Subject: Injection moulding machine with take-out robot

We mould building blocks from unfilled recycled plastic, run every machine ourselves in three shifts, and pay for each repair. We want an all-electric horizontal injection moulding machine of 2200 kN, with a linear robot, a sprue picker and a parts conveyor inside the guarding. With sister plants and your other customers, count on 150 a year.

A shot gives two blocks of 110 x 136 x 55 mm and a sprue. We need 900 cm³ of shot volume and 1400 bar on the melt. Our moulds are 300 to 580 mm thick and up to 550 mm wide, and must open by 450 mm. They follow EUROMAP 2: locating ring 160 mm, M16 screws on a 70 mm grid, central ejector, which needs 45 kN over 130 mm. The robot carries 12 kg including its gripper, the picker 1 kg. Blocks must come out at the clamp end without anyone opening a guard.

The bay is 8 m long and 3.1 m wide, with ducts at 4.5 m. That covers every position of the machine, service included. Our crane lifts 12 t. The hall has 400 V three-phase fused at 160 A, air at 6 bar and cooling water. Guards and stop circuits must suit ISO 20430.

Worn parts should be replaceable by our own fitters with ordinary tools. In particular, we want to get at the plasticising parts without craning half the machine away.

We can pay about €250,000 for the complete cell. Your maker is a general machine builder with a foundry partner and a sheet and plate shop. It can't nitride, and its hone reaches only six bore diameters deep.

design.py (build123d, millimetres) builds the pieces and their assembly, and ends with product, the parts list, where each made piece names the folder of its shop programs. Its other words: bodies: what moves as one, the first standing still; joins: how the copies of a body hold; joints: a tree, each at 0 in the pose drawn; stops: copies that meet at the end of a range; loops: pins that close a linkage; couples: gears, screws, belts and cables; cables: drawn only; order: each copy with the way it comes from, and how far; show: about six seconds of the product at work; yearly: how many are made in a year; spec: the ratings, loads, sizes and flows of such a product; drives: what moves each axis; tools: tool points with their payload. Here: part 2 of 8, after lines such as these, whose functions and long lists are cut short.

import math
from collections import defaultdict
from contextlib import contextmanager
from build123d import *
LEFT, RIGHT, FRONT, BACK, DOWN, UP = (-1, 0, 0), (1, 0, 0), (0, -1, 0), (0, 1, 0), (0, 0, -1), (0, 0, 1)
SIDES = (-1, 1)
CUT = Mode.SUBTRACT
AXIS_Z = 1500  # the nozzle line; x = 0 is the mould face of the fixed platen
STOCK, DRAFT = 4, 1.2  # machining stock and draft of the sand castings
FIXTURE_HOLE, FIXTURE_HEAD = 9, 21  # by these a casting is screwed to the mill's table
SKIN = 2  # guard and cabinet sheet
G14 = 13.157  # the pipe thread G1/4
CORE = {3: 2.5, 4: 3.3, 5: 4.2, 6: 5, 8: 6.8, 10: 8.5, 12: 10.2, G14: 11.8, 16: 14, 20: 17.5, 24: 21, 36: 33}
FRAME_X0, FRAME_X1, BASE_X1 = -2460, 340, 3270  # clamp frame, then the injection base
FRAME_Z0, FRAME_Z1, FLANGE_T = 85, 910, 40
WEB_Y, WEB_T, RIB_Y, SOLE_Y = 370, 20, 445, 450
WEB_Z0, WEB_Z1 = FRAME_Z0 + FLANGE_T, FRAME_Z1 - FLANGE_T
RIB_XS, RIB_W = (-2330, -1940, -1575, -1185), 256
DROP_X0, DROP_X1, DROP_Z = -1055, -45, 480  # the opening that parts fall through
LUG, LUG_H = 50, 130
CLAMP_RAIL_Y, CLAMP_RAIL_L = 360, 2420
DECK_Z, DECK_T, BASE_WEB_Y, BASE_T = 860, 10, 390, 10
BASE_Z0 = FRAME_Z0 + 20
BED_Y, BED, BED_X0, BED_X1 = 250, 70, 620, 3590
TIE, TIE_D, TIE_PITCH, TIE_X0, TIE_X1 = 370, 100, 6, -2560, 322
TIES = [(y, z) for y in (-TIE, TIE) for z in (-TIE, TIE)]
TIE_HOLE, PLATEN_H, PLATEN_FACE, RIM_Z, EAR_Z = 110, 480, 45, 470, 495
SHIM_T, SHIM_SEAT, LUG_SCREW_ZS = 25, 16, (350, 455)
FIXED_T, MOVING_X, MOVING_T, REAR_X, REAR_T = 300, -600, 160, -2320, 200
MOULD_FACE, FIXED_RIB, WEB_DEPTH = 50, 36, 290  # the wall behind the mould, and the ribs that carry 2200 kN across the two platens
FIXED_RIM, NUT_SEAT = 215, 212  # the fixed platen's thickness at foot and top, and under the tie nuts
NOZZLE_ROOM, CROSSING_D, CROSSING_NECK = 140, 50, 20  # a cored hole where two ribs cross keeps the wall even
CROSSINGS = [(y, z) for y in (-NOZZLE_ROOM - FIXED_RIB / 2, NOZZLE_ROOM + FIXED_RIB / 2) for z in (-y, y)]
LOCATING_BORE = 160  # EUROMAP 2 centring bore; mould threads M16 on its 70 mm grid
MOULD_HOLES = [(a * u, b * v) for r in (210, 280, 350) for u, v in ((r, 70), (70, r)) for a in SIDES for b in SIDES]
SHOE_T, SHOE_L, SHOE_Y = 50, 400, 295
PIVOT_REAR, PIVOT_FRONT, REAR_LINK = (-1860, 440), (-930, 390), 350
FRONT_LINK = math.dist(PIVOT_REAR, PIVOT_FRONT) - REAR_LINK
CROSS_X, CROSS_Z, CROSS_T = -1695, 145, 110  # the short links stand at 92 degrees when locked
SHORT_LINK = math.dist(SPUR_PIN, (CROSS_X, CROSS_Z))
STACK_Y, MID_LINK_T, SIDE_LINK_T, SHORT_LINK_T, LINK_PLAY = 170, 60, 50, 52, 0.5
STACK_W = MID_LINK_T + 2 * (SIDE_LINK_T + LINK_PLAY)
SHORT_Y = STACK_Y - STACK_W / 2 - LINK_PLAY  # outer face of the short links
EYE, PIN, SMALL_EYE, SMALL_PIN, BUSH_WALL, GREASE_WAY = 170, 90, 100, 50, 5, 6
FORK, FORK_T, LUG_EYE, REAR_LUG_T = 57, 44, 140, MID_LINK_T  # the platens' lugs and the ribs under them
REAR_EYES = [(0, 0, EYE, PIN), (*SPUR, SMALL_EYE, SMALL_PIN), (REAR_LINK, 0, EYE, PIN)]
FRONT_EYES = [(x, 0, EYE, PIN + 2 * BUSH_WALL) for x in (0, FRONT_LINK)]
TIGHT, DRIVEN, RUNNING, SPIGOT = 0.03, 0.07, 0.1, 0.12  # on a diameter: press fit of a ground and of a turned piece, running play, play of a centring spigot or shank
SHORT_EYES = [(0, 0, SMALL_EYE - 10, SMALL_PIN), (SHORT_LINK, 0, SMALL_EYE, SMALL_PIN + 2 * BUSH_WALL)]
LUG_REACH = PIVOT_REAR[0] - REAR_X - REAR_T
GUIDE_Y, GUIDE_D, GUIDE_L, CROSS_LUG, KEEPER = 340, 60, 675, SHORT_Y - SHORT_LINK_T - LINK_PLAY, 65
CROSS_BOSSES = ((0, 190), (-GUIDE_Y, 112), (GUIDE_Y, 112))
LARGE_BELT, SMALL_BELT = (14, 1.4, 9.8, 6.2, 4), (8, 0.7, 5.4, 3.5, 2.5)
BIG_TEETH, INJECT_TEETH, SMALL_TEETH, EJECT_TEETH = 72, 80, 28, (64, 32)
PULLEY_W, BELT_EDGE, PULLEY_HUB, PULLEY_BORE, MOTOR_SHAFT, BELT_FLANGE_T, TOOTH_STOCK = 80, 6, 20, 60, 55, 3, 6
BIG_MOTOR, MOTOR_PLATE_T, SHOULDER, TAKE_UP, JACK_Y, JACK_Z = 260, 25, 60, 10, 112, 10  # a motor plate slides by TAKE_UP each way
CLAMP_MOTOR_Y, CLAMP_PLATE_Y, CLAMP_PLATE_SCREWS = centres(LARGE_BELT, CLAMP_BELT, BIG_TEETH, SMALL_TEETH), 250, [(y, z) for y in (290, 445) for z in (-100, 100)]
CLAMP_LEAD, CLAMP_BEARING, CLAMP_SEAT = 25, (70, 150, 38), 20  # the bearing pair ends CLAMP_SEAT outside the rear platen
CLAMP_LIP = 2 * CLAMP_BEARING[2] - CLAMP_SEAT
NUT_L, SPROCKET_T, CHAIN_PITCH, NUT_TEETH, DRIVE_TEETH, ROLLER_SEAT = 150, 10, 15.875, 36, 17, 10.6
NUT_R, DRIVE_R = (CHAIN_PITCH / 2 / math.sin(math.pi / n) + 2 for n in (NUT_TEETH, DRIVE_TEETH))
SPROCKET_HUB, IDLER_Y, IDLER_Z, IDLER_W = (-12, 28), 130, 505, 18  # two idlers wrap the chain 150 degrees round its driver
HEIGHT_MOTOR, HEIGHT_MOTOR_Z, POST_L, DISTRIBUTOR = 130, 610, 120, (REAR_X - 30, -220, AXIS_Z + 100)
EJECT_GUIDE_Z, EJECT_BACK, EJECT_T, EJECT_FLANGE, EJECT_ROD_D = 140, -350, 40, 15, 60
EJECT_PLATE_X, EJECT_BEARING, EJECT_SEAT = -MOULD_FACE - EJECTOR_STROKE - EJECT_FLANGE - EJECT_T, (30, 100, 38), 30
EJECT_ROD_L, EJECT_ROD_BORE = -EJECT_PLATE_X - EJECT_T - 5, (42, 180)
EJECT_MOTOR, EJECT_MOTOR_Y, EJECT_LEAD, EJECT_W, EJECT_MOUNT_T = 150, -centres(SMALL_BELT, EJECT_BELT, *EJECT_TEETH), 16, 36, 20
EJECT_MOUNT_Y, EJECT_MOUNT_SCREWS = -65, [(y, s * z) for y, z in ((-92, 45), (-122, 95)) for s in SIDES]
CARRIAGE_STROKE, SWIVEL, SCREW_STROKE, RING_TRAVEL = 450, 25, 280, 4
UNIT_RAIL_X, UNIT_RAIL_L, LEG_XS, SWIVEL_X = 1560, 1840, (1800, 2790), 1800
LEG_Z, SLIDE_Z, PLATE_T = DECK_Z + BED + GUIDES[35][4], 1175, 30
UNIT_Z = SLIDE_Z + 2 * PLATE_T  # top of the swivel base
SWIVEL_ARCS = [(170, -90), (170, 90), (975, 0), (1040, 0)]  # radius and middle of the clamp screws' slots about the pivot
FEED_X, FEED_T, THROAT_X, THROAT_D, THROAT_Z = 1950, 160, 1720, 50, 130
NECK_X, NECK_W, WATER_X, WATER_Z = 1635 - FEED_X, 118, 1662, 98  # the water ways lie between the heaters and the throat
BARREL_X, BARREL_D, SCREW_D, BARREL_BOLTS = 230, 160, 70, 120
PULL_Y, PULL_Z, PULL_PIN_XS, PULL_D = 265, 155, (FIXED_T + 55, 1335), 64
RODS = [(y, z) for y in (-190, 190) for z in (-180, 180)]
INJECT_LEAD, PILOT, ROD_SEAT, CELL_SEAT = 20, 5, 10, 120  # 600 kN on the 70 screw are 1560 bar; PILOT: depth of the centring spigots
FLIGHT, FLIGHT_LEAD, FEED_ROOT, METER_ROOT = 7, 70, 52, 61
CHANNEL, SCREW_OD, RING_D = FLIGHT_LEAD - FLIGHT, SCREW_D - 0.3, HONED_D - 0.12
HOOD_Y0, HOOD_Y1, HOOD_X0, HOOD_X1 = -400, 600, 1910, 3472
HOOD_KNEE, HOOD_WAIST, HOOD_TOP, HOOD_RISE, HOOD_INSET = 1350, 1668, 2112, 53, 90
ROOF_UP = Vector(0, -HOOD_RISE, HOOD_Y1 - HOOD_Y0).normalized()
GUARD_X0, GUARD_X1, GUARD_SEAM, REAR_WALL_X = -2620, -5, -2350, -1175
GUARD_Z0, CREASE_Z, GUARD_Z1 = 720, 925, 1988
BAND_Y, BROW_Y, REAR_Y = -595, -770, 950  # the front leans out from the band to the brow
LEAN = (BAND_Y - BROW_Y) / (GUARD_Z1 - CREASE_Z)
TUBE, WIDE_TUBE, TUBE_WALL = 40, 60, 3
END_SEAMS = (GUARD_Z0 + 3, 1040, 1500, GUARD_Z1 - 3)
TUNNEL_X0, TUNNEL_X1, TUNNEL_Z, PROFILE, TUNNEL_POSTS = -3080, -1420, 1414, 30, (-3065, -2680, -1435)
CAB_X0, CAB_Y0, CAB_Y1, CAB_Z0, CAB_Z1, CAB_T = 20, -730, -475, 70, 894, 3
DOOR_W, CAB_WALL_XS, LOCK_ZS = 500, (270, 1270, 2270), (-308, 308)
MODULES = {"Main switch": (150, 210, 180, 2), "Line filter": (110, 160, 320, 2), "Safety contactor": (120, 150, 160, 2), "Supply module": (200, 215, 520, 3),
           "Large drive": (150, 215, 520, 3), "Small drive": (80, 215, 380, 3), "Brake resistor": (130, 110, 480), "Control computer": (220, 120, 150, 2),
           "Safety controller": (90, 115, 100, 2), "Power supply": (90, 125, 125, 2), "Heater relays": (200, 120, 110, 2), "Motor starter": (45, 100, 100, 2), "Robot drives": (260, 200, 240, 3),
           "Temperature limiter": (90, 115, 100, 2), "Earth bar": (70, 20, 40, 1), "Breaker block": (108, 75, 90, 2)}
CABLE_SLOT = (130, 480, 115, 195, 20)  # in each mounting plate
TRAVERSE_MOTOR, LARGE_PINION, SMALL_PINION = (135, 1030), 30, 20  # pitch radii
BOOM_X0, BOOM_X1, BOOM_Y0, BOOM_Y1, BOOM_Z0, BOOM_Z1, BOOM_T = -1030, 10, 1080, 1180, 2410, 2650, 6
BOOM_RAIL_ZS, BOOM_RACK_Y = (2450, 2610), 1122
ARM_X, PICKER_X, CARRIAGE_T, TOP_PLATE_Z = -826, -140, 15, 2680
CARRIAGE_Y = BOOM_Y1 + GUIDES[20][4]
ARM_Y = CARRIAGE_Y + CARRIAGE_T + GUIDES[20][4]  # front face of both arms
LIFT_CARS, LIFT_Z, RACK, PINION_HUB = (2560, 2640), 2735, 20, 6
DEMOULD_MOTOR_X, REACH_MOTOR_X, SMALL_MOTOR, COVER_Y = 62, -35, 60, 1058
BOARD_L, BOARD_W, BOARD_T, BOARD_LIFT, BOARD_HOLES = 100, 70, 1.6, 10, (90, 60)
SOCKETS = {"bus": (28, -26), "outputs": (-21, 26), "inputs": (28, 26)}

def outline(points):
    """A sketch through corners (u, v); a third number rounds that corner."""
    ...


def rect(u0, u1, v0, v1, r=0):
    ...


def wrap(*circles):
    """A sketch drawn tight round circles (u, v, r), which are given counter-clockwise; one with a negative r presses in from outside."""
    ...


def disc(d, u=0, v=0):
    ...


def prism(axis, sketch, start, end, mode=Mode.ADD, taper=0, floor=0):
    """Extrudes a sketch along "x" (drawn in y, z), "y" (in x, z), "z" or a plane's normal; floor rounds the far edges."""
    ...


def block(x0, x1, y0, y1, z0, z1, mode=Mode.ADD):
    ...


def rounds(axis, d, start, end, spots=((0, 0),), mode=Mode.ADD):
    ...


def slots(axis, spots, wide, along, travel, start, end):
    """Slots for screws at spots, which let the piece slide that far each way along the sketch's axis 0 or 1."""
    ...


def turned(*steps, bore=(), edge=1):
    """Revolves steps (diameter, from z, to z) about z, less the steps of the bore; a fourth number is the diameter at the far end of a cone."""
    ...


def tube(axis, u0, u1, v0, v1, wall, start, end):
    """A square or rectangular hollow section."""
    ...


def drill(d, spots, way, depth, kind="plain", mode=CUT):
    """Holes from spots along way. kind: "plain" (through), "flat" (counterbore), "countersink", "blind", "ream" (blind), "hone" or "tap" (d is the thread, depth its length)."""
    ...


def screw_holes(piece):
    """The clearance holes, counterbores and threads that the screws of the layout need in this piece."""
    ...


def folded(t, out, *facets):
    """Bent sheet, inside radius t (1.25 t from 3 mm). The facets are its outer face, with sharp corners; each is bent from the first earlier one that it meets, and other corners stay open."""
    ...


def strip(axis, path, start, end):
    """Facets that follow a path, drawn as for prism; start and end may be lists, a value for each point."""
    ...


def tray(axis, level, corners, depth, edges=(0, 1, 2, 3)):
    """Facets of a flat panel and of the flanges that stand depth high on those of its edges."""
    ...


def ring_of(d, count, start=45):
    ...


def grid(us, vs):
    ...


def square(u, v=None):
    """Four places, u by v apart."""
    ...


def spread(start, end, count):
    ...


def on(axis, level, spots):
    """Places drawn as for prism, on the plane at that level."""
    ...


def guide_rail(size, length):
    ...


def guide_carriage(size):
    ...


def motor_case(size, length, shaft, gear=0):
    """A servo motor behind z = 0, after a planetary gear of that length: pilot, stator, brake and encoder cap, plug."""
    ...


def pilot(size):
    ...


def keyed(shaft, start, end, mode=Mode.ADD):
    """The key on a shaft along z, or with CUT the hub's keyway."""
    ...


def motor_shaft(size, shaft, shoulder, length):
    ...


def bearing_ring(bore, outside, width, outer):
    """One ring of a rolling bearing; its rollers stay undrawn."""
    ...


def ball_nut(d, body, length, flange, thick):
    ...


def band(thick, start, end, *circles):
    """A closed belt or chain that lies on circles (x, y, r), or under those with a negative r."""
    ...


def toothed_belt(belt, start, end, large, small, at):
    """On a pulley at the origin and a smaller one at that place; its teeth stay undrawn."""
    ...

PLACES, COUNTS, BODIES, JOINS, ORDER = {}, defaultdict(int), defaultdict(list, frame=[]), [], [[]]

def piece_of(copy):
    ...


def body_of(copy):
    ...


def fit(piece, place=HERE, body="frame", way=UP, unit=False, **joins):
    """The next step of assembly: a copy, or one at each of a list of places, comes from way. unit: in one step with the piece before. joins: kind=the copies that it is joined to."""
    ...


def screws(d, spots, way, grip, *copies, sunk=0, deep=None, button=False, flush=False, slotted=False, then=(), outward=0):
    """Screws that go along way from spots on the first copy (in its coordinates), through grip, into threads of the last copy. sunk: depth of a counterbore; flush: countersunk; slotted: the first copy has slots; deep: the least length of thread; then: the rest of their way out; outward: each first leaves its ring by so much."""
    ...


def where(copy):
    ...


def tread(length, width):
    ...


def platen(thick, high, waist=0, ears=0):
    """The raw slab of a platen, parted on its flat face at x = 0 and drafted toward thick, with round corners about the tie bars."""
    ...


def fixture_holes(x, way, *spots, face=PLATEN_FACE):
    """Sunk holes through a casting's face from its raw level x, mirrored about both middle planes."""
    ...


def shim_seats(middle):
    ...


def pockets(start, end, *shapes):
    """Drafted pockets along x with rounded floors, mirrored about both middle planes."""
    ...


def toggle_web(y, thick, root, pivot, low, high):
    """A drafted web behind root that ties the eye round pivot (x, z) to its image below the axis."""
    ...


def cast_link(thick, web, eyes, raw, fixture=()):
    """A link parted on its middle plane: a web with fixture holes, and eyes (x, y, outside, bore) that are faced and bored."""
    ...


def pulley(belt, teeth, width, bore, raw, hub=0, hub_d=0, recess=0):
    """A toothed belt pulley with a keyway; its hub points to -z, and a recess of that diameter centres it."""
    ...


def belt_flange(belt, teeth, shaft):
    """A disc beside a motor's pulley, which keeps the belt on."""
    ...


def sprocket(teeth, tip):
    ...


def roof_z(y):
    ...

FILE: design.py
def hood_section(inset):
    """The hood's outline across the machine, that far inside its outer face."""
    chin = math.atan2(HOOD_INSET, HOOD_KNEE - UNIT_Z)
    foot, knee = HOOD_INSET + inset * math.tan(math.pi / 4 - chin / 2), HOOD_KNEE + inset * math.tan(chin / 2)
    eaves = [(y, roof_z(y) - inset / ROOF_UP.Z) for y in (HOOD_Y0 + inset, HOOD_Y1 - inset)]
    return [(*corner, 5) for corner in ((HOOD_Y0 + foot, UNIT_Z + inset), (HOOD_Y0 + inset, knee), *eaves, (HOOD_Y1 - inset, knee), (HOOD_Y1 - foot, UNIT_Z + inset))]


HOOD_ARCH = [(HOOD_Y0, HOOD_WAIST + 2), (HOOD_Y0, HOOD_TOP), (HOOD_Y1, HOOD_TOP + HOOD_RISE), (HOOD_Y1, HOOD_WAIST + 2)]


def arc_slot(radius, start, end, width):
    """A curved slot about the origin, between two angles."""
    at = lambda r, a: Vector(r * math.cos(math.radians(a)), r * math.sin(math.radians(a)))
    lo, hi, mid, half = radius - width / 2, radius + width / 2, (start + end) / 2, width / 2
    return Face(Wire([Edge.make_three_point_arc(at(hi, start), at(hi, mid), at(hi, end)), Edge.make_three_point_arc(at(hi, end), at(radius, end) + at(half, end + 90), at(lo, end)),
                      Edge.make_three_point_arc(at(lo, end), at(lo, mid), at(lo, start)), Edge.make_three_point_arc(at(lo, start), at(radius, start) + at(half, start - 90), at(hi, start))]))


def swivel_slots(arcs):
    for radius, middle in arcs:
        prism("z", arc_slot(radius, middle - SWIVEL / 2, middle + SWIVEL / 2, 17), 0, PLATE_T, CUT)


def hood_wall(s):
    """Shuts the hood beside the feed housing, on the near (-1) or the far (1) side; a nozzle cylinder lies in its notch."""
    (foot, _, _), (side, knee, _) = hood_section(SKIN)[::-s][:2]
    inner, z, top = s * 224, AXIS_Z + s * PULL_Z, lambda y: roof_z(y) - HOOD_TOP + 1700
    notch = [(inner, z + 41), (s * (PULL_Y + 41), z + 41, 40), (s * (PULL_Y + 41), z - 41, 40), (inner, z - 41)]
    prism("x", [(inner, UNIT_Z + SKIN), (foot, UNIT_Z + SKIN), (side, knee, 5), (side, top(side)), (inner, top(inner)), *notch], FEED_X + 5, FEED_X + 5 + SKIN)


def housing(thick, corners):
    """The raw slab of an injection housing, parted at x = 0."""
    way = math.copysign(1, thick)
    prism("x", corners, -way * STOCK, thick + way * STOCK, taper=DRAFT)


def channel(length, phase=0):
    """Cuts the channel of the plasticising screw, a turn at a time, from below z = 0 until it has passed length; the root is added afterwards.

    The flight is left-handed, so that metering tightens the right-hand threads of the screw's joints; the shop has no left-hand taps"""
    root = FEED_ROOT - 6
    section = Face(Wire.make_polygon([(root / 2, 0, 0), (SCREW_D / 2 + 1, 0, 0), (SCREW_D / 2 + 1, 0, CHANNEL), (root / 2, 0, CHANNEL)]))
    turn = Solid.sweep(section, Wire([Edge.make_helix(FLIGHT_LEAD, FLIGHT_LEAD, root / 2, lefthand=True)]), is_frenet=True)
    for z in range(-FLIGHT_LEAD - CHANNEL // 2 - phase % FLIGHT_LEAD, length, FLIGHT_LEAD):
        add(Pos(0, 0, z) * turn, mode=CUT)


def front_y(z):
    """The outer face of the fixed front guards."""
    return BAND_Y - LEAN * max(z - CREASE_Z, 0)


def on_gate(corners):
    """Corners (x, z) as they lie in the gate's leaning face."""
    return [(x, (z - CREASE_Z) * math.hypot(1, LEAN), *r) for x, z, *r in corners]


def end_panel(k):
    z0, z1 = END_SEAMS[k], END_SEAMS[k + 1]
    front = [(front_y(z), z) for z in (z1, *[CREASE_Z] * (z0 < CREASE_Z), z0)]
    lips = [strip("y", [(GUARD_X0 + 2, z), (GUARD_X0 + 22, z)], front_y(z) + 70, REAR_Y - 60)[0] for z in (z0, z1) if z in END_SEAMS[1:3]]
    folded(SKIN, LEFT, on("x", GUARD_X0 + 2, [(y + 3, z) for y, z in front] + [(REAR_Y - 3, z0), (REAR_Y - 3, z1)]), *lips)


def square_tube(length, wide=TUBE):
    tube("z", -wide / 2, wide / 2, -TUBE / 2, TUBE / 2, TUBE_WALL, 0, length)


def profile(length):
    prism("z", rect(-PROFILE / 2, PROFILE / 2, -PROFILE / 2, PROFILE / 2, 2), 0, length)


def door(wide):
    half = (CAB_Z1 - CAB_Z0) / 2 - 2
    folded(SKIN, FRONT, *tray("y", 0, rect(2, wide - 2, -half, half), 22))
    rounds("y", 22, 0, SKIN, grid([wide - 52], LOCK_ZS), CUT)


def cabinet_wall(way):
    """A partition at x = 0, with a flange at the back that the mounting plates are screwed to."""
    folded(CAB_T, (-way, 0, 0), *strip("z", [(0, CAB_Y0 + 25), (0, CAB_Y1 - CAB_T), (way * 45, CAB_Y1 - CAB_T)], CAB_Z0, CAB_Z1))


def module(wide, deep, high, plugs=1):
    """A cabinet unit on a mounting plate at y = 0, with a lug above and below and terminals in front."""
    block(-wide / 2, wide / 2, -deep, 0, -high / 2, high / 2)
    block(-min(wide, 60) / 2, min(wide, 60) / 2, -3, 0, -high / 2 - 20, high / 2 + 20)
    for z in spread(0.3 * high, -0.3 * high, max(plugs, 2))[:plugs]:
        block(-0.35 * wide, 0.35 * wide, -deep - 10, -deep, z - 8, z + 8)


def carriage_plate(hand):
    """The upright plate of a carriage, about its arm; hand is the side of the lift gear."""
    prism("y", rect(*sorted((hand * 126, -hand * 97)), BOOM_Z0, TOP_PLATE_Z, 6), 0, CARRIAGE_T)


def top_plate(hand, motor_x, reach, notch_x):
    corners = [(-hand * 97, COVER_Y + SKIN, 5), (hand * reach, COVER_Y + SKIN, 5), (hand * reach, ARM_Y + 5), (hand * 33, ARM_Y + 5), (hand * 33, CARRIAGE_Y + CARRIAGE_T), (-hand * 97, CARRIAGE_Y + CARRIAGE_T)]
    prism("z", corners, 0, CARRIAGE_T)
    rounds("z", pilot(SMALL_MOTOR) + 0.5, 0, CARRIAGE_T, [(motor_x, BOOM_RACK_Y - SMALL_PINION)], CUT)
    for x, half, deep in ((motor_x, 10, 16), (notch_x, 24, 32)):  # cable notches
        prism("z", rect(x - half, x + half, COVER_Y - 10, COVER_Y + deep, 4), 0, CARRIAGE_T, CUT)


def rack(length):
    """Along x, with its pitch line on y = 0 and its back at y = RACK; the teeth stay undrawn."""
    block(0, length, 0.3, RACK, 0, RACK)


def pinion(radius, bore):
    """Slid over the key; the washer that clamps it against the shaft's shoulder lies in its recess."""
    turned((bore + 14, -PINION_HUB, 0), (2 * radius, 0, RACK), bore=[(bore + 0.02, -PINION_HUB, RACK - PINION_HUB), (29, RACK - PINION_HUB, RACK)], edge=0.5)
    keyed(bore, -PINION_HUB, RACK - PINION_HUB, CUT)


def pinion_on(piece, place, shaft):
    body, out = body_of(shaft), Plane(place).z_dir
    wheel = fit(piece, place, body, out)
    screws(6, [(0, 0, 2)], DOWN, 2.5, fit("Pinion washer", place * Pos(0, 0, RACK - PINION_HUB), body, out), shaft, button=True)
    return wheel


def angle_gear(size, high, x=0):
    """An upright servo motor at x on a right-angle gear that stands on z = 0; the output points to +y, 40 up."""
    block(x - 40, 40, -40, 40, 0, 80)
    prism("z", rect(x - size / 2, x + size / 2, -size / 2, size / 2, size / 5), 80, high - 40)
    rounds("z", 0.9 * size, high - 40, high, [(x, 0)])
    block(x - 10, x + 10, -size / 2 - 14, 0, high - 150, high - 125)
    rounds("y", 24.2, 20, 40, [(0, 40)], CUT)


def vents(x, heights, y):
    prism("y", Sketch([outline(rect(x - 35, x + 35, z - 4, z + 4, 3.9)) for z in heights]), y - 1, y + 3, CUT)


def grooved_bar(side, length):
    """A square aluminium profile along z, with a groove in each face."""
    h = side / 2
    face = [(h, -h, 2), (h, -4), (h - 4, -4), (h - 4, 4), (h, 4)]
    prism("z", [(*[(u, v), (-v, u), (-u, -v), (v, -u)][k], *r) for k in range(4) for u, v, *r in face], 0, length)


def board_on(host, place, body):
    """An I/O board on four spacers, with place on the face of host."""
    spots = square(*BOARD_HOLES)
    spacers = fit("Board spacer", [place * Pos(u, v, 0) for u, v in spots], body, Plane(place).z_dir)
    board = fit("IO board", place * Pos(0, 0, BOARD_LIFT), body, Plane(place).z_dir)
    for spot, spacer in zip(spots, spacers):
        screws(3, on("z", BOARD_T, [spot]), DOWN, BOARD_T + BOARD_LIFT, board, spacer, host, deep=3)
    return board


def lead(d, finish, *route):
    """A cable or hose through corners, which are rounded to 3.2 diameters, or to their fourth number. A body's name in the route: what follows lies on it."""
    body, stops = "frame", []
    for item in route:
        if isinstance(item, str):
            body = item
        else:
            stops.append((body, Vector(*tuple(item)[:3]), [*item, 3.2 * d][3]))
    ways = [(b[1] - a[1]).normalized() for a, b in zip(stops, stops[1:])]
    marks = [(*stops[0][:2], ways[0])]
    for (body, corner, r), a, b in zip(stops[1:], ways, ways[1:]):
        back = r * math.tan(math.radians(a.get_angle(b) / 2))
        marks += [(body, corner - a * back, a), (body, corner + b * back, b)]
    marks.append((*stops[-1][:2], ways[-1]))
    marks = [mark for k, mark in enumerate(marks) if k == 0 or (mark[1] - marks[k - 1][1]).length > 2]
    CABLES.append({"d": d, "finish": finish, "through": [[body, [round(v, 1) for v in at], [round(v, 3) + 0 for v in way]] for body, at, way in marks]})


def beside(route, y=0, z=0):
    """The route of one of the cables that share an energy chain."""
    return [item if isinstance(item, str) else (item[0], item[1] + y, item[2] + z, *item[3:]) for item in route]


def gland(unit, side, u=0, v=70, z=None):
    """A terminal on top of a cabinet unit (side 1) or under it (-1), v off the mounting plate; with z, also the corner at that height."""
    x, y, middle = where(unit)
    at = (x + u, y - v, middle + side * MODULES[piece_of(unit)][2] / 2)
    return [at, (*at[:2], z)] if z else [at]


def plug(unit, row, u=0, y=-660):
    """A terminal in the upper (1) or lower (-1) row on the front of a cabinet unit, and the corner at y in front of it."""
    (x, back, z), (_, deep, high, _) = where(unit), MODULES[piece_of(unit)]
    return [(x + u, back - deep - 10, z + row * 0.3 * high), (x + u, y, z + row * 0.3 * high)]


def socket(board, name, u=0, out=25):
    """A socket of an I/O board, and the corner in front of it."""
    return [tuple((PLACES[board] * Pos(SOCKETS[name][0] + u, SOCKETS[name][1], BOARD_T + 9 + z)).position) for z in (0, out)]


def jumper(d, finish, a, b):
    lead(d, finish, *a, *b[::-1])


# ======================================================================== frames


def make_frame_sole():
    with BuildPart() as part:
        block(FRAME_X0, FRAME_X1, -75, 75, 0, FLANGE_T)
        screw_holes("Frame sole")
    return part.part


def make_frame_cap():
    """Carries a platen rail and a foot of the fixed platen."""
    with BuildPart() as part:
        block(FRAME_X0, FRAME_X1, -80, 80, 0, FLANGE_T)
        screw_holes("Frame cap")
    return part.part


def make_frame_web():
    with BuildPart() as part:
        prism("y", [(FRAME_X0, WEB_Z0), (DROP_X0, WEB_Z0), (DROP_X0, DROP_Z, 20), (DROP_X1, DROP_Z, 20), (DROP_X1, WEB_Z0), (FRAME_X1, WEB_Z0), (FRAME_X1, WEB_Z1), (FRAME_X0, WEB_Z1)], -WEB_T / 2, WEB_T / 2)
        screw_holes("Frame web")
    return part.part


def make_frame_bulkhead():
    with BuildPart() as part:
        prism("x", rect(-WEB_Y, WEB_Y, WEB_Z0, WEB_Z1), 0, WEB_T)
        prism("x", rect(-170, 170, 330, 640, 60), 0, WEB_T, CUT)  # hand and cable opening
        screw_holes("Frame bulkhead")
    return part.part


def make_frame_rib():
    with BuildPart() as part:
        t, deep = 6, RIB_Y - WEB_Y - WEB_T
        foot, crown = RIB_W / 2, RIB_W / 2 - (deep - t / 2) / math.tan(math.radians(60))
        folded(t, LEFT, *strip("z", [(-foot, -t / 2), (-crown, -deep), (crown, -deep), (foot, -t / 2)], WEB_Z0, WEB_Z1))
        rounds("y", 22, -deep, t - deep, [(-25, 540)], CUT)
        screw_holes("Frame rib")
    return part.part


def make_frame_post():
    with BuildPart() as part:
        block(0, 60, -(RIB_Y - WEB_Y - WEB_T) / 2, (RIB_Y - WEB_Y - WEB_T) / 2, WEB_Z0, WEB_Z1)
    return part.part


def make_foot_lug():
    with BuildPart() as part:
        prism("z", rect(-LUG / 2, LUG / 2, -LUG / 2, LUG / 2, 10), 0, LUG_H)
        drill(25, [(0, 0, LUG_H)], DOWN, LUG_H - 50, "blind")
        drill(24, [(0, 0, 0)], UP, 60, "tap")
    return part.part


def make_levelling_foot():
    with BuildPart() as part:
        turned((180, 0, 10), (190, 10, 22), (190, 22, 42, 70), (70, 42, 52, 36), (36, 52, 72), (66, 72, 80), (40, 80, FRAME_Z0), (24, FRAME_Z0, 270), (16, 270, 310), edge=0)
    return part.part


def make_drop_tread():
    with BuildPart() as part:
        tread(DROP_X1 - DROP_X0 - 40, 2 * SOLE_Y - 10)
        screw_holes("Drop tread")
    return part.part


def make_drop_wall():
    """Shuts the far side of the drop opening."""
    with BuildPart() as part:
        prism("y", rect(DROP_X0 - 2, DROP_X1 + 22, WEB_Z0 + 6, DROP_Z + 40, 5), WEB_Y - SKIN, WEB_Y)
        screw_holes("Drop wall")
    return part.part


def make_base_sole():
    with BuildPart() as part:
        block(FRAME_X1, BASE_X1, -50, 50, FRAME_Z0, BASE_Z0)
    return part.part


def make_base_web():
    with BuildPart() as part:
        prism("y", rect(FRAME_X1, BASE_X1, BASE_Z0, DECK_Z - DECK_T), -BASE_T / 2, BASE_T / 2)
        for x in (520, 1180, 1940, 2600):
            prism("y", rect(x, x + 480, 250, 700, 60), -BASE_T, BASE_T, CUT)
        for x in CAB_WALL_XS:  # cable slots
            prism("y", rect(x + CABLE_SLOT[0], x + CABLE_SLOT[1], *CABLE_SLOT[2:]), -BASE_T, BASE_T, CUT)
        screw_holes("Base web")
    return part.part


def make_base_bulkhead():
    with BuildPart() as part:
        prism("x", rect(-BASE_WEB_Y, BASE_WEB_Y, BASE_Z0, DECK_Z - DECK_T), 0, BASE_T)
        prism("x", rect(-170, 170, 330, 640, 60), 0, BASE_T, CUT)
        screw_holes("Base bulkhead")
    return part.part


def make_deck():
    with BuildPart() as part:
        block(FRAME_X1, BASE_X1, -SOLE_Y, SOLE_Y, DECK_Z - DECK_T, DECK_Z)
        for opening in (rect(1650, 1750, -50, 50, 30), rect(2620, 2780, 292, 386, 20)):  # cables
            prism("z", opening, DECK_Z - DECK_T, DECK_Z, CUT)
        screw_holes("Deck")
    return part.part


def make_rail_bed():
    with BuildPart() as part:
        block(BED_X0, BED_X1, -BED / 2, BED / 2, 0, BED)
        screw_holes("Rail bed")
    return part.part


def make_rod_rest():
    """Takes the front pull rod when its bolt is drawn."""
    with BuildPart() as part:
        block(-35, 35, -30, 30, 0, 380)
    return part.part


def make_drip_apron():
    with BuildPart() as part:
        folded(3, FRONT, *strip("x", [(-3, 90), (-3, 0), (-230, 0)], -155, 155))
        screw_holes("Drip apron")
    return part.part


# ======================================================================== clamp


def make_fixed_platen(raw=False):
    """Four deep ribs cross on its back, round the nozzle."""
    with BuildPart() as part:
        platen(FIXED_T, PLATEN_H + 6, 40)
        n, a, arm = NOZZLE_ROOM, NOZZLE_ROOM + FIXED_RIB, 190
        pockets(FIXED_T + STOCK, FIXED_RIM, [(-600, arm, 20), (-arm, arm, 20), (-arm, 400, 20), (arm, 400, 20), (arm, arm, 20), (600, arm, 20), (600, 600, 20), (-600, 600, 20)])
        cut = 32  # the pockets' corners are cut off round the cored holes
        pockets(FIXED_T + STOCK, MOULD_FACE, [(u * p, v * q, 20) for u, v, way in ((1, -1, 1), (1, 1, -1), (-1, 1, 1), (-1, -1, -1)) for p, q in ((n - cut, n), (n, n - cut))[::way]],
                [(-n, a + cut, 20), (cut - n, a, 20), (n - cut, a, 20), (n, a + cut, 20), (n, 444, 20), (-n, 444, 20)],
                [(a, cut - n, 20), (a + cut, -n, 20), (390, -n, 20), (390, n, 20), (a + cut, n, 20), (a, n - cut, 20)],
                [(a, a + cut, 20), (a + cut, a, 20), (390, a, 20), (430, 245, 20), (430, 285, 20), (325, 285, 20), (285, 325, 20), (285, 400, 20), (308, 444, 16), (a, 444, 20)])
        rounds("x", CROSSING_D, MOULD_FACE - 10, FIXED_T + STOCK, CROSSINGS, CUT)
        rounds("x", CROSSING_NECK, -STOCK, MOULD_FACE, CROSSINGS, CUT)
        if not raw:
            block(-STOCK, 0, -600, 600, -600, 600, CUT)
            block(FIXED_T, FIXED_T + STOCK, -600, 600, -600, 600, CUT)
            for s in SIDES:
                block(0, FIXED_T, -600, 600, s * PLATEN_H, s * 600, CUT)
            rounds("x", TIE_HOLE, 0, FIXED_RIM, TIES, CUT)
            rounds("x", 192, NUT_SEAT, FIXED_RIM, TIES, CUT)
            rounds("x", LOCATING_BORE, 0, FIXED_T / 2, mode=CUT)
            fixture_holes(-STOCK, RIGHT, (240, 240), (375, 240), (235, 400), face=MOULD_FACE)
            drill(16, on("x", 0, MOULD_HOLES), RIGHT, 28, "tap")
            screw_holes("Fixed platen")
    return part.part


def make_moving_platen(raw=False):
    """A thin rim, and four deep webs that run from the upper to the lower forks; the ejector lies between the inner two."""
    with BuildPart() as part:
        platen(-MOVING_T, RIM_Z, 40)
        (a, b), (c, d) = ((STACK_Y + s * FORK - FORK_T / 2, STACK_Y + s * FORK + FORK_T / 2) for s in SIDES)
        pockets(-MOVING_T - STOCK, -MOULD_FACE, rect(-a, a, -205, 205, 16), rect(-a, a, 233, 438, 16), rect(b, c, -280, 280, 16), rect(b, c, 305, 438, 16), rect(d, 400, -185, 185, 16),
                [(d, 213, 16), (408, 213, 16), (442, 255, 20), (442, 438, 70), (340, 438, 30), (315, 420, 30), (d, 420, 16)])
        for y in (s * STACK_Y + k * FORK for s, k in square(2)):
            toggle_web(y, FORK_T - 1, 10 - MOVING_T, (PIVOT_FRONT[0] - MOVING_X, PIVOT_FRONT[1]), 240, RIM_Z - 4)
        if not raw:
            block(0, STOCK, -600, 600, -600, 600, CUT)
            rounds("x", TIE_HOLE, -MOULD_FACE, 0, TIES, CUT)
            rounds("x", LOCATING_BORE, -15, 0, mode=CUT)
            rounds("x", EJECT_ROD_D + 2, -MOULD_FACE, 0, mode=CUT)
            shim_seats(-MOVING_T / 2)
            fixture_holes(STOCK, LEFT, (310, 245), (350, 140), (45, 405), face=MOULD_FACE)
            drill(PIN, on("y", -260, grid([PIVOT_FRONT[0] - MOVING_X], (-PIVOT_FRONT[1], PIVOT_FRONT[1]))), BACK, 520, "hone")
            drill(16, on("x", 0, MOULD_HOLES), LEFT, 28, "tap")
            drill(41, on("x", -MOULD_FACE, grid([0], (-EJECT_GUIDE_Z, EJECT_GUIDE_Z))), RIGHT, 2, "flat")
            screw_holes("Moving platen")
    return part.part


def make_rear_platen(raw=False):
    """Box beams above and below the room that the crosshead draws back into."""
    with BuildPart() as part:
        platen(REAR_T, RIM_Z, 0, EAR_Z)
        a, b = STACK_Y - REAR_LUG_T / 2, STACK_Y + REAR_LUG_T / 2
        quarter = [(442, 288, 16), (322, 288, 20), (290, 255, 20)]
        half = [(u, -v, r) for u, v, r in quarter[::-1]] + quarter
        pockets(REAR_T + STOCK, PLATEN_FACE, half + [(-u, v, r) for u, v, r in half[::-1]], rect(-a, a, 283, EAR_Z - 32, 16), [(b, 283, 16), (262, 283, 16), (288, 320, 20), (288, 438, 16), (b, 438, 16)])
        if not raw:
            block(-STOCK, 0, -600, 600, -600, 600, CUT)
            block(REAR_T, REAR_T + STOCK, -600, 600, -600, 600, CUT)
            rounds("x", TIE_HOLE, 0, REAR_T + STOCK, TIES, CUT)
            rounds("x", CLAMP_BEARING[1] + 20, 0, PLATEN_FACE, mode=CUT)
            shim_seats(REAR_T / 2)
            fixture_holes(-STOCK, RIGHT, (200, 225), (400, 210), (50, 428))
            drill(50, on("x", PLATEN_FACE, grid((-GUIDE_Y, GUIDE_Y), [0])), LEFT, 12, "flat")
            screw_holes("Rear platen")
    return part.part


def make_pivot_lug(raw=False):
    """Bolted on, since the rear platen with cast lugs would overhang the mill"""
    with BuildPart() as part:
        nose, top = LUG_REACH + EYE / 2, PIVOT_REAR[1] + EYE / 2
        prism("y", [(-STOCK, 320), (nose, 320, 120), (nose, top, 80), (100, top, 100), (-STOCK, EAR_Z - 5)], -REAR_LUG_T / 2, REAR_LUG_T / 2)
        rounds("y", PIN + 2 * BUSH_WALL, -REAR_LUG_T, REAR_LUG_T, [(LUG_REACH, PIVOT_REAR[1])], CUT)
        if not raw:
            block(-STOCK, 0, -REAR_LUG_T, REAR_LUG_T, 0, top, CUT)
            drill(GREASE_WAY, [(LUG_REACH, 0, top)], DOWN, (EYE - PIN) / 2)
            screw_holes("Pivot lug")
    return part.part


def make_platen_shim():
    """Its cone lies in the platen's drilled seat; it is fitted to height when the platen is aligned."""
    with BuildPart() as part:
        turned((45, 0, SHIM_SEAT + 1.5), (45, SHIM_SEAT + 1.5, SHIM_T, 20), edge=0)
        screw_holes("Platen shim")
    return part.part


def make_platen_foot():
    with BuildPart() as part:
        block(0, FIXED_RIM, -60, 60, 0, AXIS_Z - PLATEN_H - FRAME_Z1)
        screw_holes("Platen foot")
    return part.part


def make_platen_shoe():
    with BuildPart() as part:
        block(-SHOE_L / 2, SHOE_L / 2, -85, 65, 0, SHOE_T)
        screw_holes("Platen shoe")
    return part.part


def make_platen_rail():
    with BuildPart() as part:
        guide_rail(45, CLAMP_RAIL_L)
        screw_holes("Platen rail")
    return part.part


def make_platen_carriage():
    with BuildPart() as part:
        guide_carriage(45)
        screw_holes("Platen carriage")
    return part.part


def make_tie_bar():
    with BuildPart() as part:
        turned((TIE_D, 0, TIE_X1 - TIE_X0), edge=4)
        screw_holes("Tie bar")
    return part.part


def make_tie_nut():
    with BuildPart() as part:
        turned((190, 0, 30), (135, 30, 110), bore=[(TIE_D, 0, 95), (TIE_D + 3, 95, 110)])
        screw_holes("Tie nut")
    return part.part


def make_tie_lock():
    """Screwed to the bar's end and to its nut, so that the bar can't turn"""
    with BuildPart() as part:
        prism("z", rect(-70, 70, -20, 20, 10), 0, 6)
        screw_holes("Tie lock")
    return part.part


def make_height_nut():
    with BuildPart() as part:
        turned((160, 0, 20), (140, 20, NUT_L), bore=[(TIE_D, 0, 110), (TIE_D + 3, 110, NUT_L)])
        screw_holes("Height nut")
    return part.part


def make_nut_retainer():
    with BuildPart() as part:
        turned((205, 0, 35), bore=[(160.2, 0, 20.1), (141, 20.1, 35)])
        screw_holes("Nut retainer")
    return part.part


def make_nut_sprocket():
    with BuildPart() as part:
        sprocket(NUT_TEETH, NUT_R)
        rounds("z", TIE_D + 3, 0, SPROCKET_T, mode=CUT)
        screw_holes("Nut sprocket")
    return part.part


def make_drive_sprocket(raw=False):
    with BuildPart() as part:
        back, front = SPROCKET_HUB
        turned((55, back, 0), (2 * round(DRIVE_R + TOOTH_STOCK * raw, 2), 0, SPROCKET_T), (55, SPROCKET_T, front), bore=[(30.02, back, front)], edge=0.5)
        if not raw:
            drill(ROLLER_SEAT, on("z", SPROCKET_T, ring_of(2 * DRIVE_R - 4, DRIVE_TEETH, 0)), DOWN, SPROCKET_T)
            keyed(30, back, front, CUT)
    return part.part


def make_idler_sprocket():
    with BuildPart() as part:
        sprocket(DRIVE_TEETH, DRIVE_R)
        rounds("z", 30.2, 0, SPROCKET_T, mode=CUT)
    return part.part


def make_idler_hub():
    with BuildPart() as part:
        turned((36, -15, -0.1), (30, -0.1, SPROCKET_T + 0.1), (36, SPROCKET_T + 0.1, IDLER_W - 4), bore=[(16.2, -15, IDLER_W - 4)], edge=0)
    return part.part


def make_idler_nut():
    """ISO 4032 M16."""
    with BuildPart() as part:
        turned((24, 0, 1.5, 28), (28, 1.5, 13.3), (28, 13.3, 14.8, 24), bore=[(16, 0, 14.8)], edge=0)
        prism("z", ring_of(24 / math.cos(math.pi / 6), 6, 0), 0, 14.8, Mode.INTERSECT)
    return part.part


def make_height_chain():
    with BuildPart() as part:
        band(10, 0, SPROCKET_T, (-TIE, -TIE, NUT_R), (TIE, -TIE, NUT_R), (TIE, TIE, NUT_R), (IDLER_Y, IDLER_Z, -DRIVE_R), (0, HEIGHT_MOTOR_Z, DRIVE_R), (-IDLER_Y, IDLER_Z, -DRIVE_R), (-TIE, TIE, NUT_R))
    return part.part


def make_height_motor_case():
    with BuildPart() as part:
        motor_case(HEIGHT_MOTOR, 400, 30, 140)
        screw_holes("Height motor case")
    return part.part


def make_height_motor_shaft():
    with BuildPart() as part:
        motor_shaft(HEIGHT_MOTOR, 30, NUT_L - POST_L + SPROCKET_HUB[0], SPROCKET_HUB[1] - SPROCKET_HUB[0] - 2)
        screw_holes("Height motor shaft")
    return part.part


def make_height_motor_plate():
    with BuildPart() as part:
        prism("x", [(-110, 365, 15), (110, 365, 15), (165, 460, 15), (165, 550, 15), (110, 676, 15), (-110, 676, 15), (-165, 550, 15), (-165, 460, 15)], 0, 15)
        slots("x", grid((-IDLER_Y, IDLER_Y), [IDLER_Z]), 17, 1, 2 * TAKE_UP, 0, 15)
        rounds("x", pilot(HEIGHT_MOTOR) + 0.5, 0, 15, [(0, HEIGHT_MOTOR_Z)], CUT)
        screw_holes("Height motor plate")
    return part.part


def make_motor_post():
    with BuildPart() as part:
        rounds("z", 35, 0, POST_L)
        screw_holes("Motor post")
    return part.part


def make_chain_guard():
    with BuildPart() as part:
        folded(SKIN, LEFT, *tray("x", -200, rect(-250, 310, 555, 678), 170, (1, 2, 3)))
        screw_holes("Chain guard")
    return part.part


def make_rear_link(raw=False):
    with BuildPart() as part:
        cast_link(SIDE_LINK_T, 38, REAR_EYES, raw, (100, REAR_LINK - 100))
        if not raw:
            screw_holes("Rear link")
    return part.part


def make_front_link(raw=False):
    with BuildPart() as part:
        cast_link(MID_LINK_T, 48, FRONT_EYES, raw, spread(100, FRONT_LINK - 100, 3))
        if not raw:
            drill(GREASE_WAY, on("y", EYE / 2, grid((0, FRONT_LINK), [0])), FRONT, (EYE - PIN) / 2)
    return part.part


def make_short_link(raw=False):
    with BuildPart() as part:
        cast_link(SHORT_LINK_T, 40, SHORT_EYES, raw)
        if not raw:
            drill(GREASE_WAY, [(SHORT_LINK + SMALL_EYE / 2, 0, 0)], LEFT, (SMALL_EYE - SMALL_PIN) / 2)
            screw_holes("Short link")
    return part.part


def make_toggle_pin():
    with BuildPart() as part:
        turned((PIN + TIGHT, -STACK_W / 2, STACK_W / 2))
        screw_holes("Toggle pin")
    return part.part


def make_spur_pin():
    with BuildPart() as part:
        turned((SMALL_PIN + TIGHT, -STACK_Y - STACK_W / 2, STACK_Y + STACK_W / 2))
    return part.part


def make_crosshead_pin():
    with BuildPart() as part:
        turned((SMALL_PIN + TIGHT, -SHORT_Y, SHORT_Y))
    return part.part


def make_pin_keeper():
    with BuildPart() as part:
        prism("z", wrap((0, 0, 30), (KEEPER, 0, 14)), 0, 6)
        screw_holes("Pin keeper")
    return part.part


def make_toggle_bush():
    with BuildPart() as part:
        turned((PIN + 2 * BUSH_WALL + DRIVEN, -MID_LINK_T / 2, MID_LINK_T / 2), bore=[(PIN + RUNNING, -MID_LINK_T / 2, MID_LINK_T / 2)])
        drill(GREASE_WAY, [(0, PIN / 2 + BUSH_WALL + 1, 0)], FRONT, 2 * BUSH_WALL)
    return part.part


def make_spur_bush():
    with BuildPart() as part:
        turned((SMALL_PIN + 2 * BUSH_WALL + DRIVEN, -SHORT_LINK_T / 2, SHORT_LINK_T / 2), bore=[(SMALL_PIN + RUNNING, -SHORT_LINK_T / 2, SHORT_LINK_T / 2)])
        drill(GREASE_WAY, [(SMALL_PIN / 2 + BUSH_WALL + 1, 0, 0)], LEFT, 2 * BUSH_WALL)
    return part.part


def make_crosshead(raw=False):
    with BuildPart() as part:
        lug, half = CROSS_LUG, CROSS_T / 2 + STOCK * raw
        for s in SIDES:
            prism("x", rect(-GUIDE_Y, GUIDE_Y, -26, 26, 10), 0, s * 48, taper=2, floor=6)
            prism("x", rect(-lug, lug, -CROSS_Z - 46, CROSS_Z + 46, 10), 0, s * 45, taper=2, floor=6)
            for y, d in CROSS_BOSSES:
                prism("x", disc(d, y), 0, s * half, taper=2)
        if not raw:
            rounds("x", 125, -half, half, mode=CUT)
            drill(GUIDE_D + 2 * BUSH_WALL, on("x", -half, grid((-GUIDE_Y, GUIDE_Y), [0])), RIGHT, CROSS_T, "hone")
            drill(FIXTURE_HOLE, on("x", -48, [(s * y, 0) for s in SIDES for y in (130, 190, 250)]), RIGHT, 96)
            drill(SMALL_PIN + 2 * BUSH_WALL, on("y", -lug, grid([0], (-CROSS_Z, CROSS_Z))), BACK, 2 * lug + 2, "hone")
            drill(GREASE_WAY, on("x", 45, grid([0], (-CROSS_Z, CROSS_Z))), LEFT, 20)
            screw_holes("Crosshead")
    return part.part


def make_crosshead_bush():
    with BuildPart() as part:
        turned((GUIDE_D + 2 * BUSH_WALL + DRIVEN, 0, CROSS_T), bore=[(GUIDE_D + RUNNING, 0, CROSS_T)])
    return part.part


def make_crosshead_guide():
    with BuildPart() as part:
        turned((49.97, -12, 1), (GUIDE_D, 1, GUIDE_L))
        screw_holes("Crosshead guide")
    return part.part


def make_clamp_screw():
    with BuildPart() as part:
        turned((PULLEY_BORE, -138, 2 - CLAMP_SEAT), (CLAMP_BEARING[0], 2 - CLAMP_SEAT, CLAMP_LIP), (90, CLAMP_LIP, CLAMP_LIP + 14), (80, CLAMP_LIP + 14, 750))
        keyed(PULLEY_BORE, -135, -62)
        screw_holes("Clamp screw")
    return part.part


def make_clamp_nut():
    with BuildPart() as part:
        ball_nut(80, 124.9, 170, 175, 28)
        screw_holes("Clamp nut")
    return part.part


def make_clamp_cartridge():
    """Its lip takes the pull that opens the mould."""
    with BuildPart() as part:
        bore = CLAMP_BEARING[1]
        turned((bore + 20 - SPIGOT, -CLAMP_LIP - 12, 0), (250, 0, CLAMP_SEAT + 2), bore=[(bore - 20, -CLAMP_LIP - 12, -CLAMP_LIP), (bore, -CLAMP_LIP, CLAMP_SEAT + 2)])
        screw_holes("Clamp cartridge")
    return part.part

def make_clamp_bearing_cap():
    """Takes the closing thrust; its spigot preloads the pair of bearings against the cartridge's lip."""
    with BuildPart() as part:
        turned((CLAMP_BEARING[1] - 0.05, -2, 0), (250, 0, 20), bore=[(CLAMP_BEARING[1] - 20, -2, 2), (96, 2, 20)], edge=0.5)
        screw_holes("Clamp bearing cap")
    return part.part


def make_taper_bearing_cone():
    with BuildPart() as part:
        bearing_ring(*CLAMP_BEARING, False)
    return part.part


def make_taper_bearing_cup():
    with BuildPart() as part:
        bearing_ring(*CLAMP_BEARING, True)
    return part.part


def make_large_pulley(raw=False):
    with BuildPart() as part:
        pulley(LARGE_BELT, BIG_TEETH, PULLEY_W, PULLEY_BORE + 0.02, raw, SHOULDER - CLAMP_SEAT, 95)
    return part.part


def make_motor_pulley(raw=False):
    with BuildPart() as part:
        pulley(LARGE_BELT, SMALL_TEETH, PULLEY_W, MOTOR_SHAFT + 0.02, raw)
    return part.part


def make_belt_flange():
    with BuildPart() as part:
        belt_flange(LARGE_BELT, SMALL_TEETH, MOTOR_SHAFT)
    return part.part


def make_jack_block():
    with BuildPart() as part:
        block(-40, -15, -35, 35, 0, 25)
        screw_holes("Jack block")
    return part.part


def make_set_screw():
    with BuildPart() as part:
        turned((8.8, -20, -19.4, 10), (10, -19.4, 0), edge=0)
        prism("z", ring_of(5 / math.cos(math.pi / 6), 6, 0), -7.8, 0, CUT)
    return part.part


def make_large_end_washer():
    with BuildPart() as part:
        rounds("z", 90, 0, 10)
        screw_holes("Large end washer")
    return part.part


def make_small_end_washer():
    with BuildPart() as part:
        rounds("z", 40, 0, 5)
        screw_holes("Small end washer")
    return part.part


def make_clamp_belt():
    with BuildPart() as part:
        toothed_belt(LARGE_BELT, BELT_EDGE, PULLEY_W - BELT_EDGE, BIG_TEETH, SMALL_TEETH, (CLAMP_MOTOR_Y, 0))
    return part.part


def make_clamp_motor_plate():
    with BuildPart() as part:
        prism("x", rect(CLAMP_PLATE_Y, CLAMP_MOTOR_Y + 140, -140, 140, 20), -MOTOR_PLATE_T, 0)
        slots("x", CLAMP_PLATE_SCREWS, 18, 0, TAKE_UP, -MOTOR_PLATE_T, 0)
        rounds("x", pilot(BIG_MOTOR) + 0.5, -MOTOR_PLATE_T, 0, [(CLAMP_MOTOR_Y, 0)], CUT)
        screw_holes("Clamp motor plate")
    return part.part


def make_clamp_motor_stator():
    with BuildPart() as part:
        motor_case(BIG_MOTOR, 520, MOTOR_SHAFT)
        screw_holes("Clamp motor stator")
    return part.part


def make_clamp_motor_rotor():
    with BuildPart() as part:
        motor_shaft(BIG_MOTOR, MOTOR_SHAFT, SHOULDER - BELT_FLANGE_T, 2 * BELT_FLANGE_T + PULLEY_W - 1)
        screw_holes("Clamp motor rotor")
    return part.part


def make_ejector_guide():
    with BuildPart() as part:
        rounds("z", 40, 0, -EJECT_BACK - MOULD_FACE + 2)
        screw_holes("Ejector guide")
    return part.part


def make_ejector_plate():
    with BuildPart() as part:
        prism("x", rect(-70, 70, -190, 190, 25), 0, EJECT_T)
        rounds("x", 63.2, 0, EJECT_T, mode=CUT)
        rounds("x", 50, 0, EJECT_T, grid([0], (-EJECT_GUIDE_Z, EJECT_GUIDE_Z)), CUT)
        screw_holes("Ejector plate")
    return part.part


def make_ejector_bush():
    with BuildPart() as part:
        turned((50 + DRIVEN, 0, 70), bore=[(40 + RUNNING, 0, 70)])
    return part.part


def make_ejector_rod(raw=False):
    """The central ejector of EUROMAP 2, with an M20 thread for the mould's coupling; the ball screw's end lies inside it."""
    with BuildPart() as part:
        turned((95, 0, EJECT_FLANGE), (EJECT_ROD_D, EJECT_FLANGE, EJECT_ROD_L))
        if not raw:
            rounds("z", EJECT_ROD_BORE[0], 0, EJECT_ROD_BORE[1], mode=CUT)
            drill(20, [(0, 0, EJECT_ROD_L)], DOWN, 32, "tap")
            screw_holes("Ejector rod")
    return part.part


def make_ejector_bridge():
    with BuildPart() as part:
        prism("x", rect(-140, 80, -185, 185, 25), -EJECT_T, 0)
        rounds("x", 54, -EJECT_T, 0, mode=CUT)
        rounds("x", EJECT_BEARING[1], -EJECT_T, -EJECT_SEAT, mode=CUT)
        screw_holes("Ejector bridge")
    return part.part


def make_ejector_motor_plate():
    with BuildPart() as part:
        half = [(EJECT_MOUNT_Y, 130, 10), (-160, 130, 40), (EJECT_MOTOR_Y - 85, 85, 20)]
        prism("x", half + [(y, -z, r) for y, z, r in half[::-1]], -EJECT_MOUNT_T, 0)
        rounds("x", pilot(EJECT_MOTOR) + 0.5, -EJECT_MOUNT_T, 0, [(EJECT_MOTOR_Y, 0)], CUT)
        slots("x", EJECT_MOUNT_SCREWS, 18, 0, TAKE_UP, -EJECT_MOUNT_T, 0)
        screw_holes("Ejector motor plate")
    return part.part


def make_ejector_screw():
    with BuildPart() as part:
        turned((30, 2 - EJECT_SEAT - EJECT_BEARING[2], EJECT_W + 6), (40, EJECT_W + 6, 290))
        keyed(30, 8, EJECT_W + 3)
        screw_holes("Ejector screw")
    return part.part


def make_ejector_nut():
    with BuildPart() as part:
        ball_nut(40, 63, 54, 95, 15)
        screw_holes("Ejector nut")
    return part.part


def make_ejector_bearing_inner():
    with BuildPart() as part:
        bearing_ring(EJECT_BEARING[0], 80, EJECT_BEARING[2], False)
    return part.part


def make_ejector_bearing_outer():
    with BuildPart() as part:
        bearing_ring(EJECT_BEARING[0], 80, EJECT_BEARING[2], True)
        turned((EJECT_BEARING[1], 0, EJECT_BEARING[2]), bore=[(70, 0, EJECT_BEARING[2])], edge=0.5)
        screw_holes("Ejector bearing outer")
    return part.part


def make_ejector_pulley(raw=False):
    with BuildPart() as part:
        pulley(SMALL_BELT, EJECT_TEETH[0], EJECT_W, 30.02, raw, EJECT_SEAT + 6, 46)
    return part.part


def make_ejector_motor_pulley(raw=False):
    with BuildPart() as part:
        pulley(SMALL_BELT, EJECT_TEETH[1], EJECT_W, 30.02, raw)
    return part.part


def make_ejector_belt_flange():
    with BuildPart() as part:
        belt_flange(SMALL_BELT, EJECT_TEETH[1], 30)
    return part.part


def make_ejector_belt():
    with BuildPart() as part:
        toothed_belt(SMALL_BELT, 3, EJECT_W - 3, *EJECT_TEETH, (EJECT_MOTOR_Y, 0))
    return part.part


def make_ejector_motor_stator():
    with BuildPart() as part:
        motor_case(EJECT_MOTOR, 300, 30)
        screw_holes("Ejector motor stator")
    return part.part


def make_ejector_motor_rotor():
    with BuildPart() as part:
        motor_shaft(EJECT_MOTOR, 30, EJECT_MOUNT_T + EJECT_T + 6 - BELT_FLANGE_T, 2 * BELT_FLANGE_T + EJECT_W - 1)
        screw_holes("Ejector motor rotor")
    return part.part


# ======================================================================== injection unit


def make_unit_rail():
    with BuildPart() as part:
        guide_rail(35, UNIT_RAIL_L)
        screw_holes("Unit rail")
    return part.part


def make_unit_carriage():
    with BuildPart() as part:
        guide_carriage(35)
        screw_holes("Unit carriage")
    return part.part


def make_slide_foot():
    with BuildPart() as part:
        block(-55, 55, -38, 38, 0, 20)
        screw_holes("Slide foot")
    return part.part


def make_slide_leg():
    with BuildPart() as part:
        high = SLIDE_Z - LEG_Z - 20
        prism("y", [(-45, 0), (45, 0), (45, high - 60, 40), (75, high - 15), (75, high), (-75, high), (-75, high - 15), (-45, high - 60, 40)], -10, 10)
    return part.part


def make_front_saddle():
    """Carries the swivel pin."""
    with BuildPart() as part:
        prism("z", rect(-80, 80, -430, 300, 12), 0, PLATE_T)
        swivel_slots(SWIVEL_ARCS[:2])
        rounds("z", 60, 0, PLATE_T, mode=CUT)
    return part.part


def make_rear_saddle():
    with BuildPart() as part:
        prism("z", rect(880, 1080, -300, 330, 12), 0, PLATE_T)
        swivel_slots(SWIVEL_ARCS[2:])
    return part.part


def make_slide_spine():
    with BuildPart() as part:
        block(80, 880, -100, 100, 0, PLATE_T)
    return part.part


def make_swivel_pin():
    with BuildPart() as part:
        turned((60 + DRIVEN, 0, 2 * PLATE_T - 2))
    return part.part


def make_swivel_base():
    with BuildPart() as part:
        prism("z", rect(-80, HOOD_X1 - SWIVEL_X - 15, -290, 290, 30), 0, PLATE_T)
        for x in (220, 640):
            prism("z", rect(x, x + 260, -150, 150, 50), 0, PLATE_T, CUT)
        rounds("z", 60.5, 0, PLATE_T, mode=CUT)
        screw_holes("Swivel base")
    return part.part


def make_feed_housing(raw=False):
    """Holds the barrel, the four guide rods and both nozzle cylinders; ribbed from the back. Water cools its neck."""
    with BuildPart() as part:
        low, front = UNIT_Z - AXIS_Z, -FEED_T - STOCK
        prism("x", [(-230, low - 6, 10), (230, low - 6, 10), (335, -110, 20), (335, 232, 50), (-215, 232, 25), (-335, 85, 20), (-335, -228, 50), (-250, -228, 10)], front, STOCK, taper=DRAFT)
        prism("x", rect(-NECK_W, NECK_W, -NECK_W - 4, THROAT_Z + 5, 12), front, NECK_X - STOCK, taper=DRAFT)
        pockets(STOCK, front + PLATEN_FACE, [(-50, 122, 20), (-76, 96, 16), (-155, 175, 16), (-155, 205, 14), (155, 205, 14), (155, 175, 16), (76, 96, 16), (50, 122, 20)],
                [(122, 50, 20), (96, 76, 16), (165, 145, 16), (400, 145, 16), (400, -145, 16), (165, -145, 16), (96, -76, 16), (122, -50, 20)], [(216, 100, 16), (400, 100, 16), (400, 300, 16), (216, 300, 16)])
        if not raw:
            block(0, STOCK, -400, 400, -400, 400, CUT)
            block(NECK_X - STOCK, NECK_X, -400, 400, -400, 400, CUT)
            block(front, 0, -400, 400, low, -400, CUT)
            block(NECK_X, front - 8, -200, 200, THROAT_Z, 400, CUT)
            rounds("x", BARREL_D + 0.3, NECK_X, 0, mode=CUT)
            rounds("x", BARREL_D + 6, NECK_X - STOCK + 50, STOCK - 50, mode=CUT)
            rounds("x", 90, front, front + PLATEN_FACE + 10, [(s * PULL_Y, s * PULL_Z) for s in SIDES], CUT)
            fixture_holes(front, RIGHT, (60, 170), (290, 0), (200, 50))
            rounds("x", GUIDE_D + TIGHT, -ROD_SEAT, 0, RODS, CUT)
            drill(THROAT_D, [(THROAT_X - FEED_X, 0, THROAT_Z)], DOWN, THROAT_Z - 60)
            for s in SIDES:
                drill(CORE[G14], on("y", s * NECK_W, grid([WATER_X - FEED_X], (-WATER_Z, WATER_Z))), (0, -s, 0), NECK_W + 2, "blind")
            drill(5, [(THROAT_X - FEED_X, 0, -NECK_W - 4)], UP, 28, "blind")  # thermocouple
            screw_holes("Feed housing")
    return part.part
